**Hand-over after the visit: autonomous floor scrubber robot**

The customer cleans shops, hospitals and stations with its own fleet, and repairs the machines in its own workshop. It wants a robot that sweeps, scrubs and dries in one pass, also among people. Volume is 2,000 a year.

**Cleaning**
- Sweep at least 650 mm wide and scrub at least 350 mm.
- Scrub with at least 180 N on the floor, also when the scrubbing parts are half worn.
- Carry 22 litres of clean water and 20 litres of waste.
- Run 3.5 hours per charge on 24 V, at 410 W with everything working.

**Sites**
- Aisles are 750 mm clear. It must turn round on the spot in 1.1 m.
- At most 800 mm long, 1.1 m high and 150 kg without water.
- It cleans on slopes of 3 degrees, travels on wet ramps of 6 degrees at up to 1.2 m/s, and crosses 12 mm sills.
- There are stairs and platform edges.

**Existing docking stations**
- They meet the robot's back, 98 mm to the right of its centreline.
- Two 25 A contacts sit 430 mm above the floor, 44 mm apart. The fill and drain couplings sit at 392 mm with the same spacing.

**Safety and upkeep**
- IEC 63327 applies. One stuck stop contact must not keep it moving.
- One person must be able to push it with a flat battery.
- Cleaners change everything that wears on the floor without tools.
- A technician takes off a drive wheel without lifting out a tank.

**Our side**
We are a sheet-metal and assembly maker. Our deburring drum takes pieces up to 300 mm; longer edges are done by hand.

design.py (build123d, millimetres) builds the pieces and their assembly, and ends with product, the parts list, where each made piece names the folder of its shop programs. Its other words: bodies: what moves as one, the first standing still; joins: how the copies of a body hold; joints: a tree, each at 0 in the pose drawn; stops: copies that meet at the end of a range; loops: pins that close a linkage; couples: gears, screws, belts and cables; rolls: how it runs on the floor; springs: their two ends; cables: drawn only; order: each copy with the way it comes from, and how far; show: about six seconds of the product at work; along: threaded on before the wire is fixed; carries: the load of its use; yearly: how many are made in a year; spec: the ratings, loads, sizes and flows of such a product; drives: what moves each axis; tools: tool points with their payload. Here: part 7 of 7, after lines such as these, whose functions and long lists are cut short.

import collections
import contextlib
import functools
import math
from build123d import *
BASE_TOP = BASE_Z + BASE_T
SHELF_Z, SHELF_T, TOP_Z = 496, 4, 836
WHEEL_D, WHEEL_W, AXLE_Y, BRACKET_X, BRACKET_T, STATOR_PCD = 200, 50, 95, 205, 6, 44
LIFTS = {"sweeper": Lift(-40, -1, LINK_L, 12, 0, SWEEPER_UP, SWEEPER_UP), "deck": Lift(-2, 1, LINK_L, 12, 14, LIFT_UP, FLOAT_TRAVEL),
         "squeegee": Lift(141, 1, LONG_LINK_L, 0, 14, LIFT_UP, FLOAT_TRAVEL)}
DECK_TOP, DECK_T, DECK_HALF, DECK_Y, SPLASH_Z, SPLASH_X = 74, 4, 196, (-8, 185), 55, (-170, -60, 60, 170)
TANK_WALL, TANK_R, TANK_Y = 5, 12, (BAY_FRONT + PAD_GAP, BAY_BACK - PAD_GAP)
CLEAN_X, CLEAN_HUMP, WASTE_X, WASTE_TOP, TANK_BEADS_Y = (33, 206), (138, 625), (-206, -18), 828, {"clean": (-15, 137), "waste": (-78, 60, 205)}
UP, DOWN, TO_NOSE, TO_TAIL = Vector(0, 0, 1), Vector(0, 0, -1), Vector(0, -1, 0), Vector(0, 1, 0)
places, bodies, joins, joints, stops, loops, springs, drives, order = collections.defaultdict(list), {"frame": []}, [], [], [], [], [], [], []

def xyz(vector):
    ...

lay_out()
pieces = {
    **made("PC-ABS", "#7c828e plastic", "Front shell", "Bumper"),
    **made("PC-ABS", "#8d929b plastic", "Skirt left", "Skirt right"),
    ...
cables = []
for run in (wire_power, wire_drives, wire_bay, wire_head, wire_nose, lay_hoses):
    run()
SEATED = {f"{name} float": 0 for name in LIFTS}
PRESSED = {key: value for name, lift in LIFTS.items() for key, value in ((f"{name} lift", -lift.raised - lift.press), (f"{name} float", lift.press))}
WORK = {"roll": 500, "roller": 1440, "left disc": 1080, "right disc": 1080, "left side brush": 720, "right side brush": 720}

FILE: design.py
product = {
    "name": "Autonomous floor scrubber robot",
    "yearly": 2000,
    "pieces": pieces,
    "bodies": bodies,
    "joins": joins,
    "joints": joints,
    "stops": stops,
    "loops": loops,
    "springs": springs,
    "drives": drives,
    "couples": [{"follows": "roller motor", "drive": "roller", "between": ["Motor pulley-1", "Roller pulley-1"], "belt": "Belt-1"}],  # the motor follows
    "rolls": {"along": xyz(TO_NOSE), "wheels": [["left wheel", "Tyre-1"], ["right wheel", "Tyre-2"], ["front castor wheel", "Castor wheel-1"]]},
    "tools": [{"on": "Deck plate-1", "at": [0, AXLE_Y, DECK_TOP], "payload_kg": 0},
              {"on": "Clean tank-1", "at": [sum(CLEAN_X) / 2, sum(TANK_Y) / 2, BASE_TOP + TANK_WALL], "payload_kg": 22},
              {"on": "Waste tank-1", "at": [sum(WASTE_X) / 2, sum(TANK_Y) / 2, SHELF_Z + SHELF_T + TANK_WALL], "payload_kg": 20}],
    "carries": [{"on": ["Clean tank-1"], "newtons": 220}, {"on": ["Waste tank-1"], "newtons": 200}],
    "cables": cables,
    "order": order,
    "show": [{"light": True, "seconds": 0.3},
             {"move": {**SEATED, **{f"{name} lift": lift.up - lift.raised for name, lift in LIFTS.items()}}, "seconds": 1},
             {"move": {**SEATED, **{f"{name} lift": -lift.raised for name, lift in LIFTS.items()}}, "seconds": 1},
             {"move": PRESSED, "seconds": 0.4},
             {"move": WORK, "seconds": 3, "steady": True},
             {"move": {"squeegee swing": 12, "lid": 60}, "seconds": 1},
             {"move": {"squeegee swing": 0, "lid": 0}, "seconds": 1}],
    # Mean watts with all tools at work: vacuum 150 at its everyday speed, discs 110, computer and sensors 55, wheels 45, roller 30, side brushes 10, pump and coils 10
    "spec": {"size": [None, None, 990], "grams": 134000, "volts": 24, "watts": 410, "run_hours": 3.5},
}
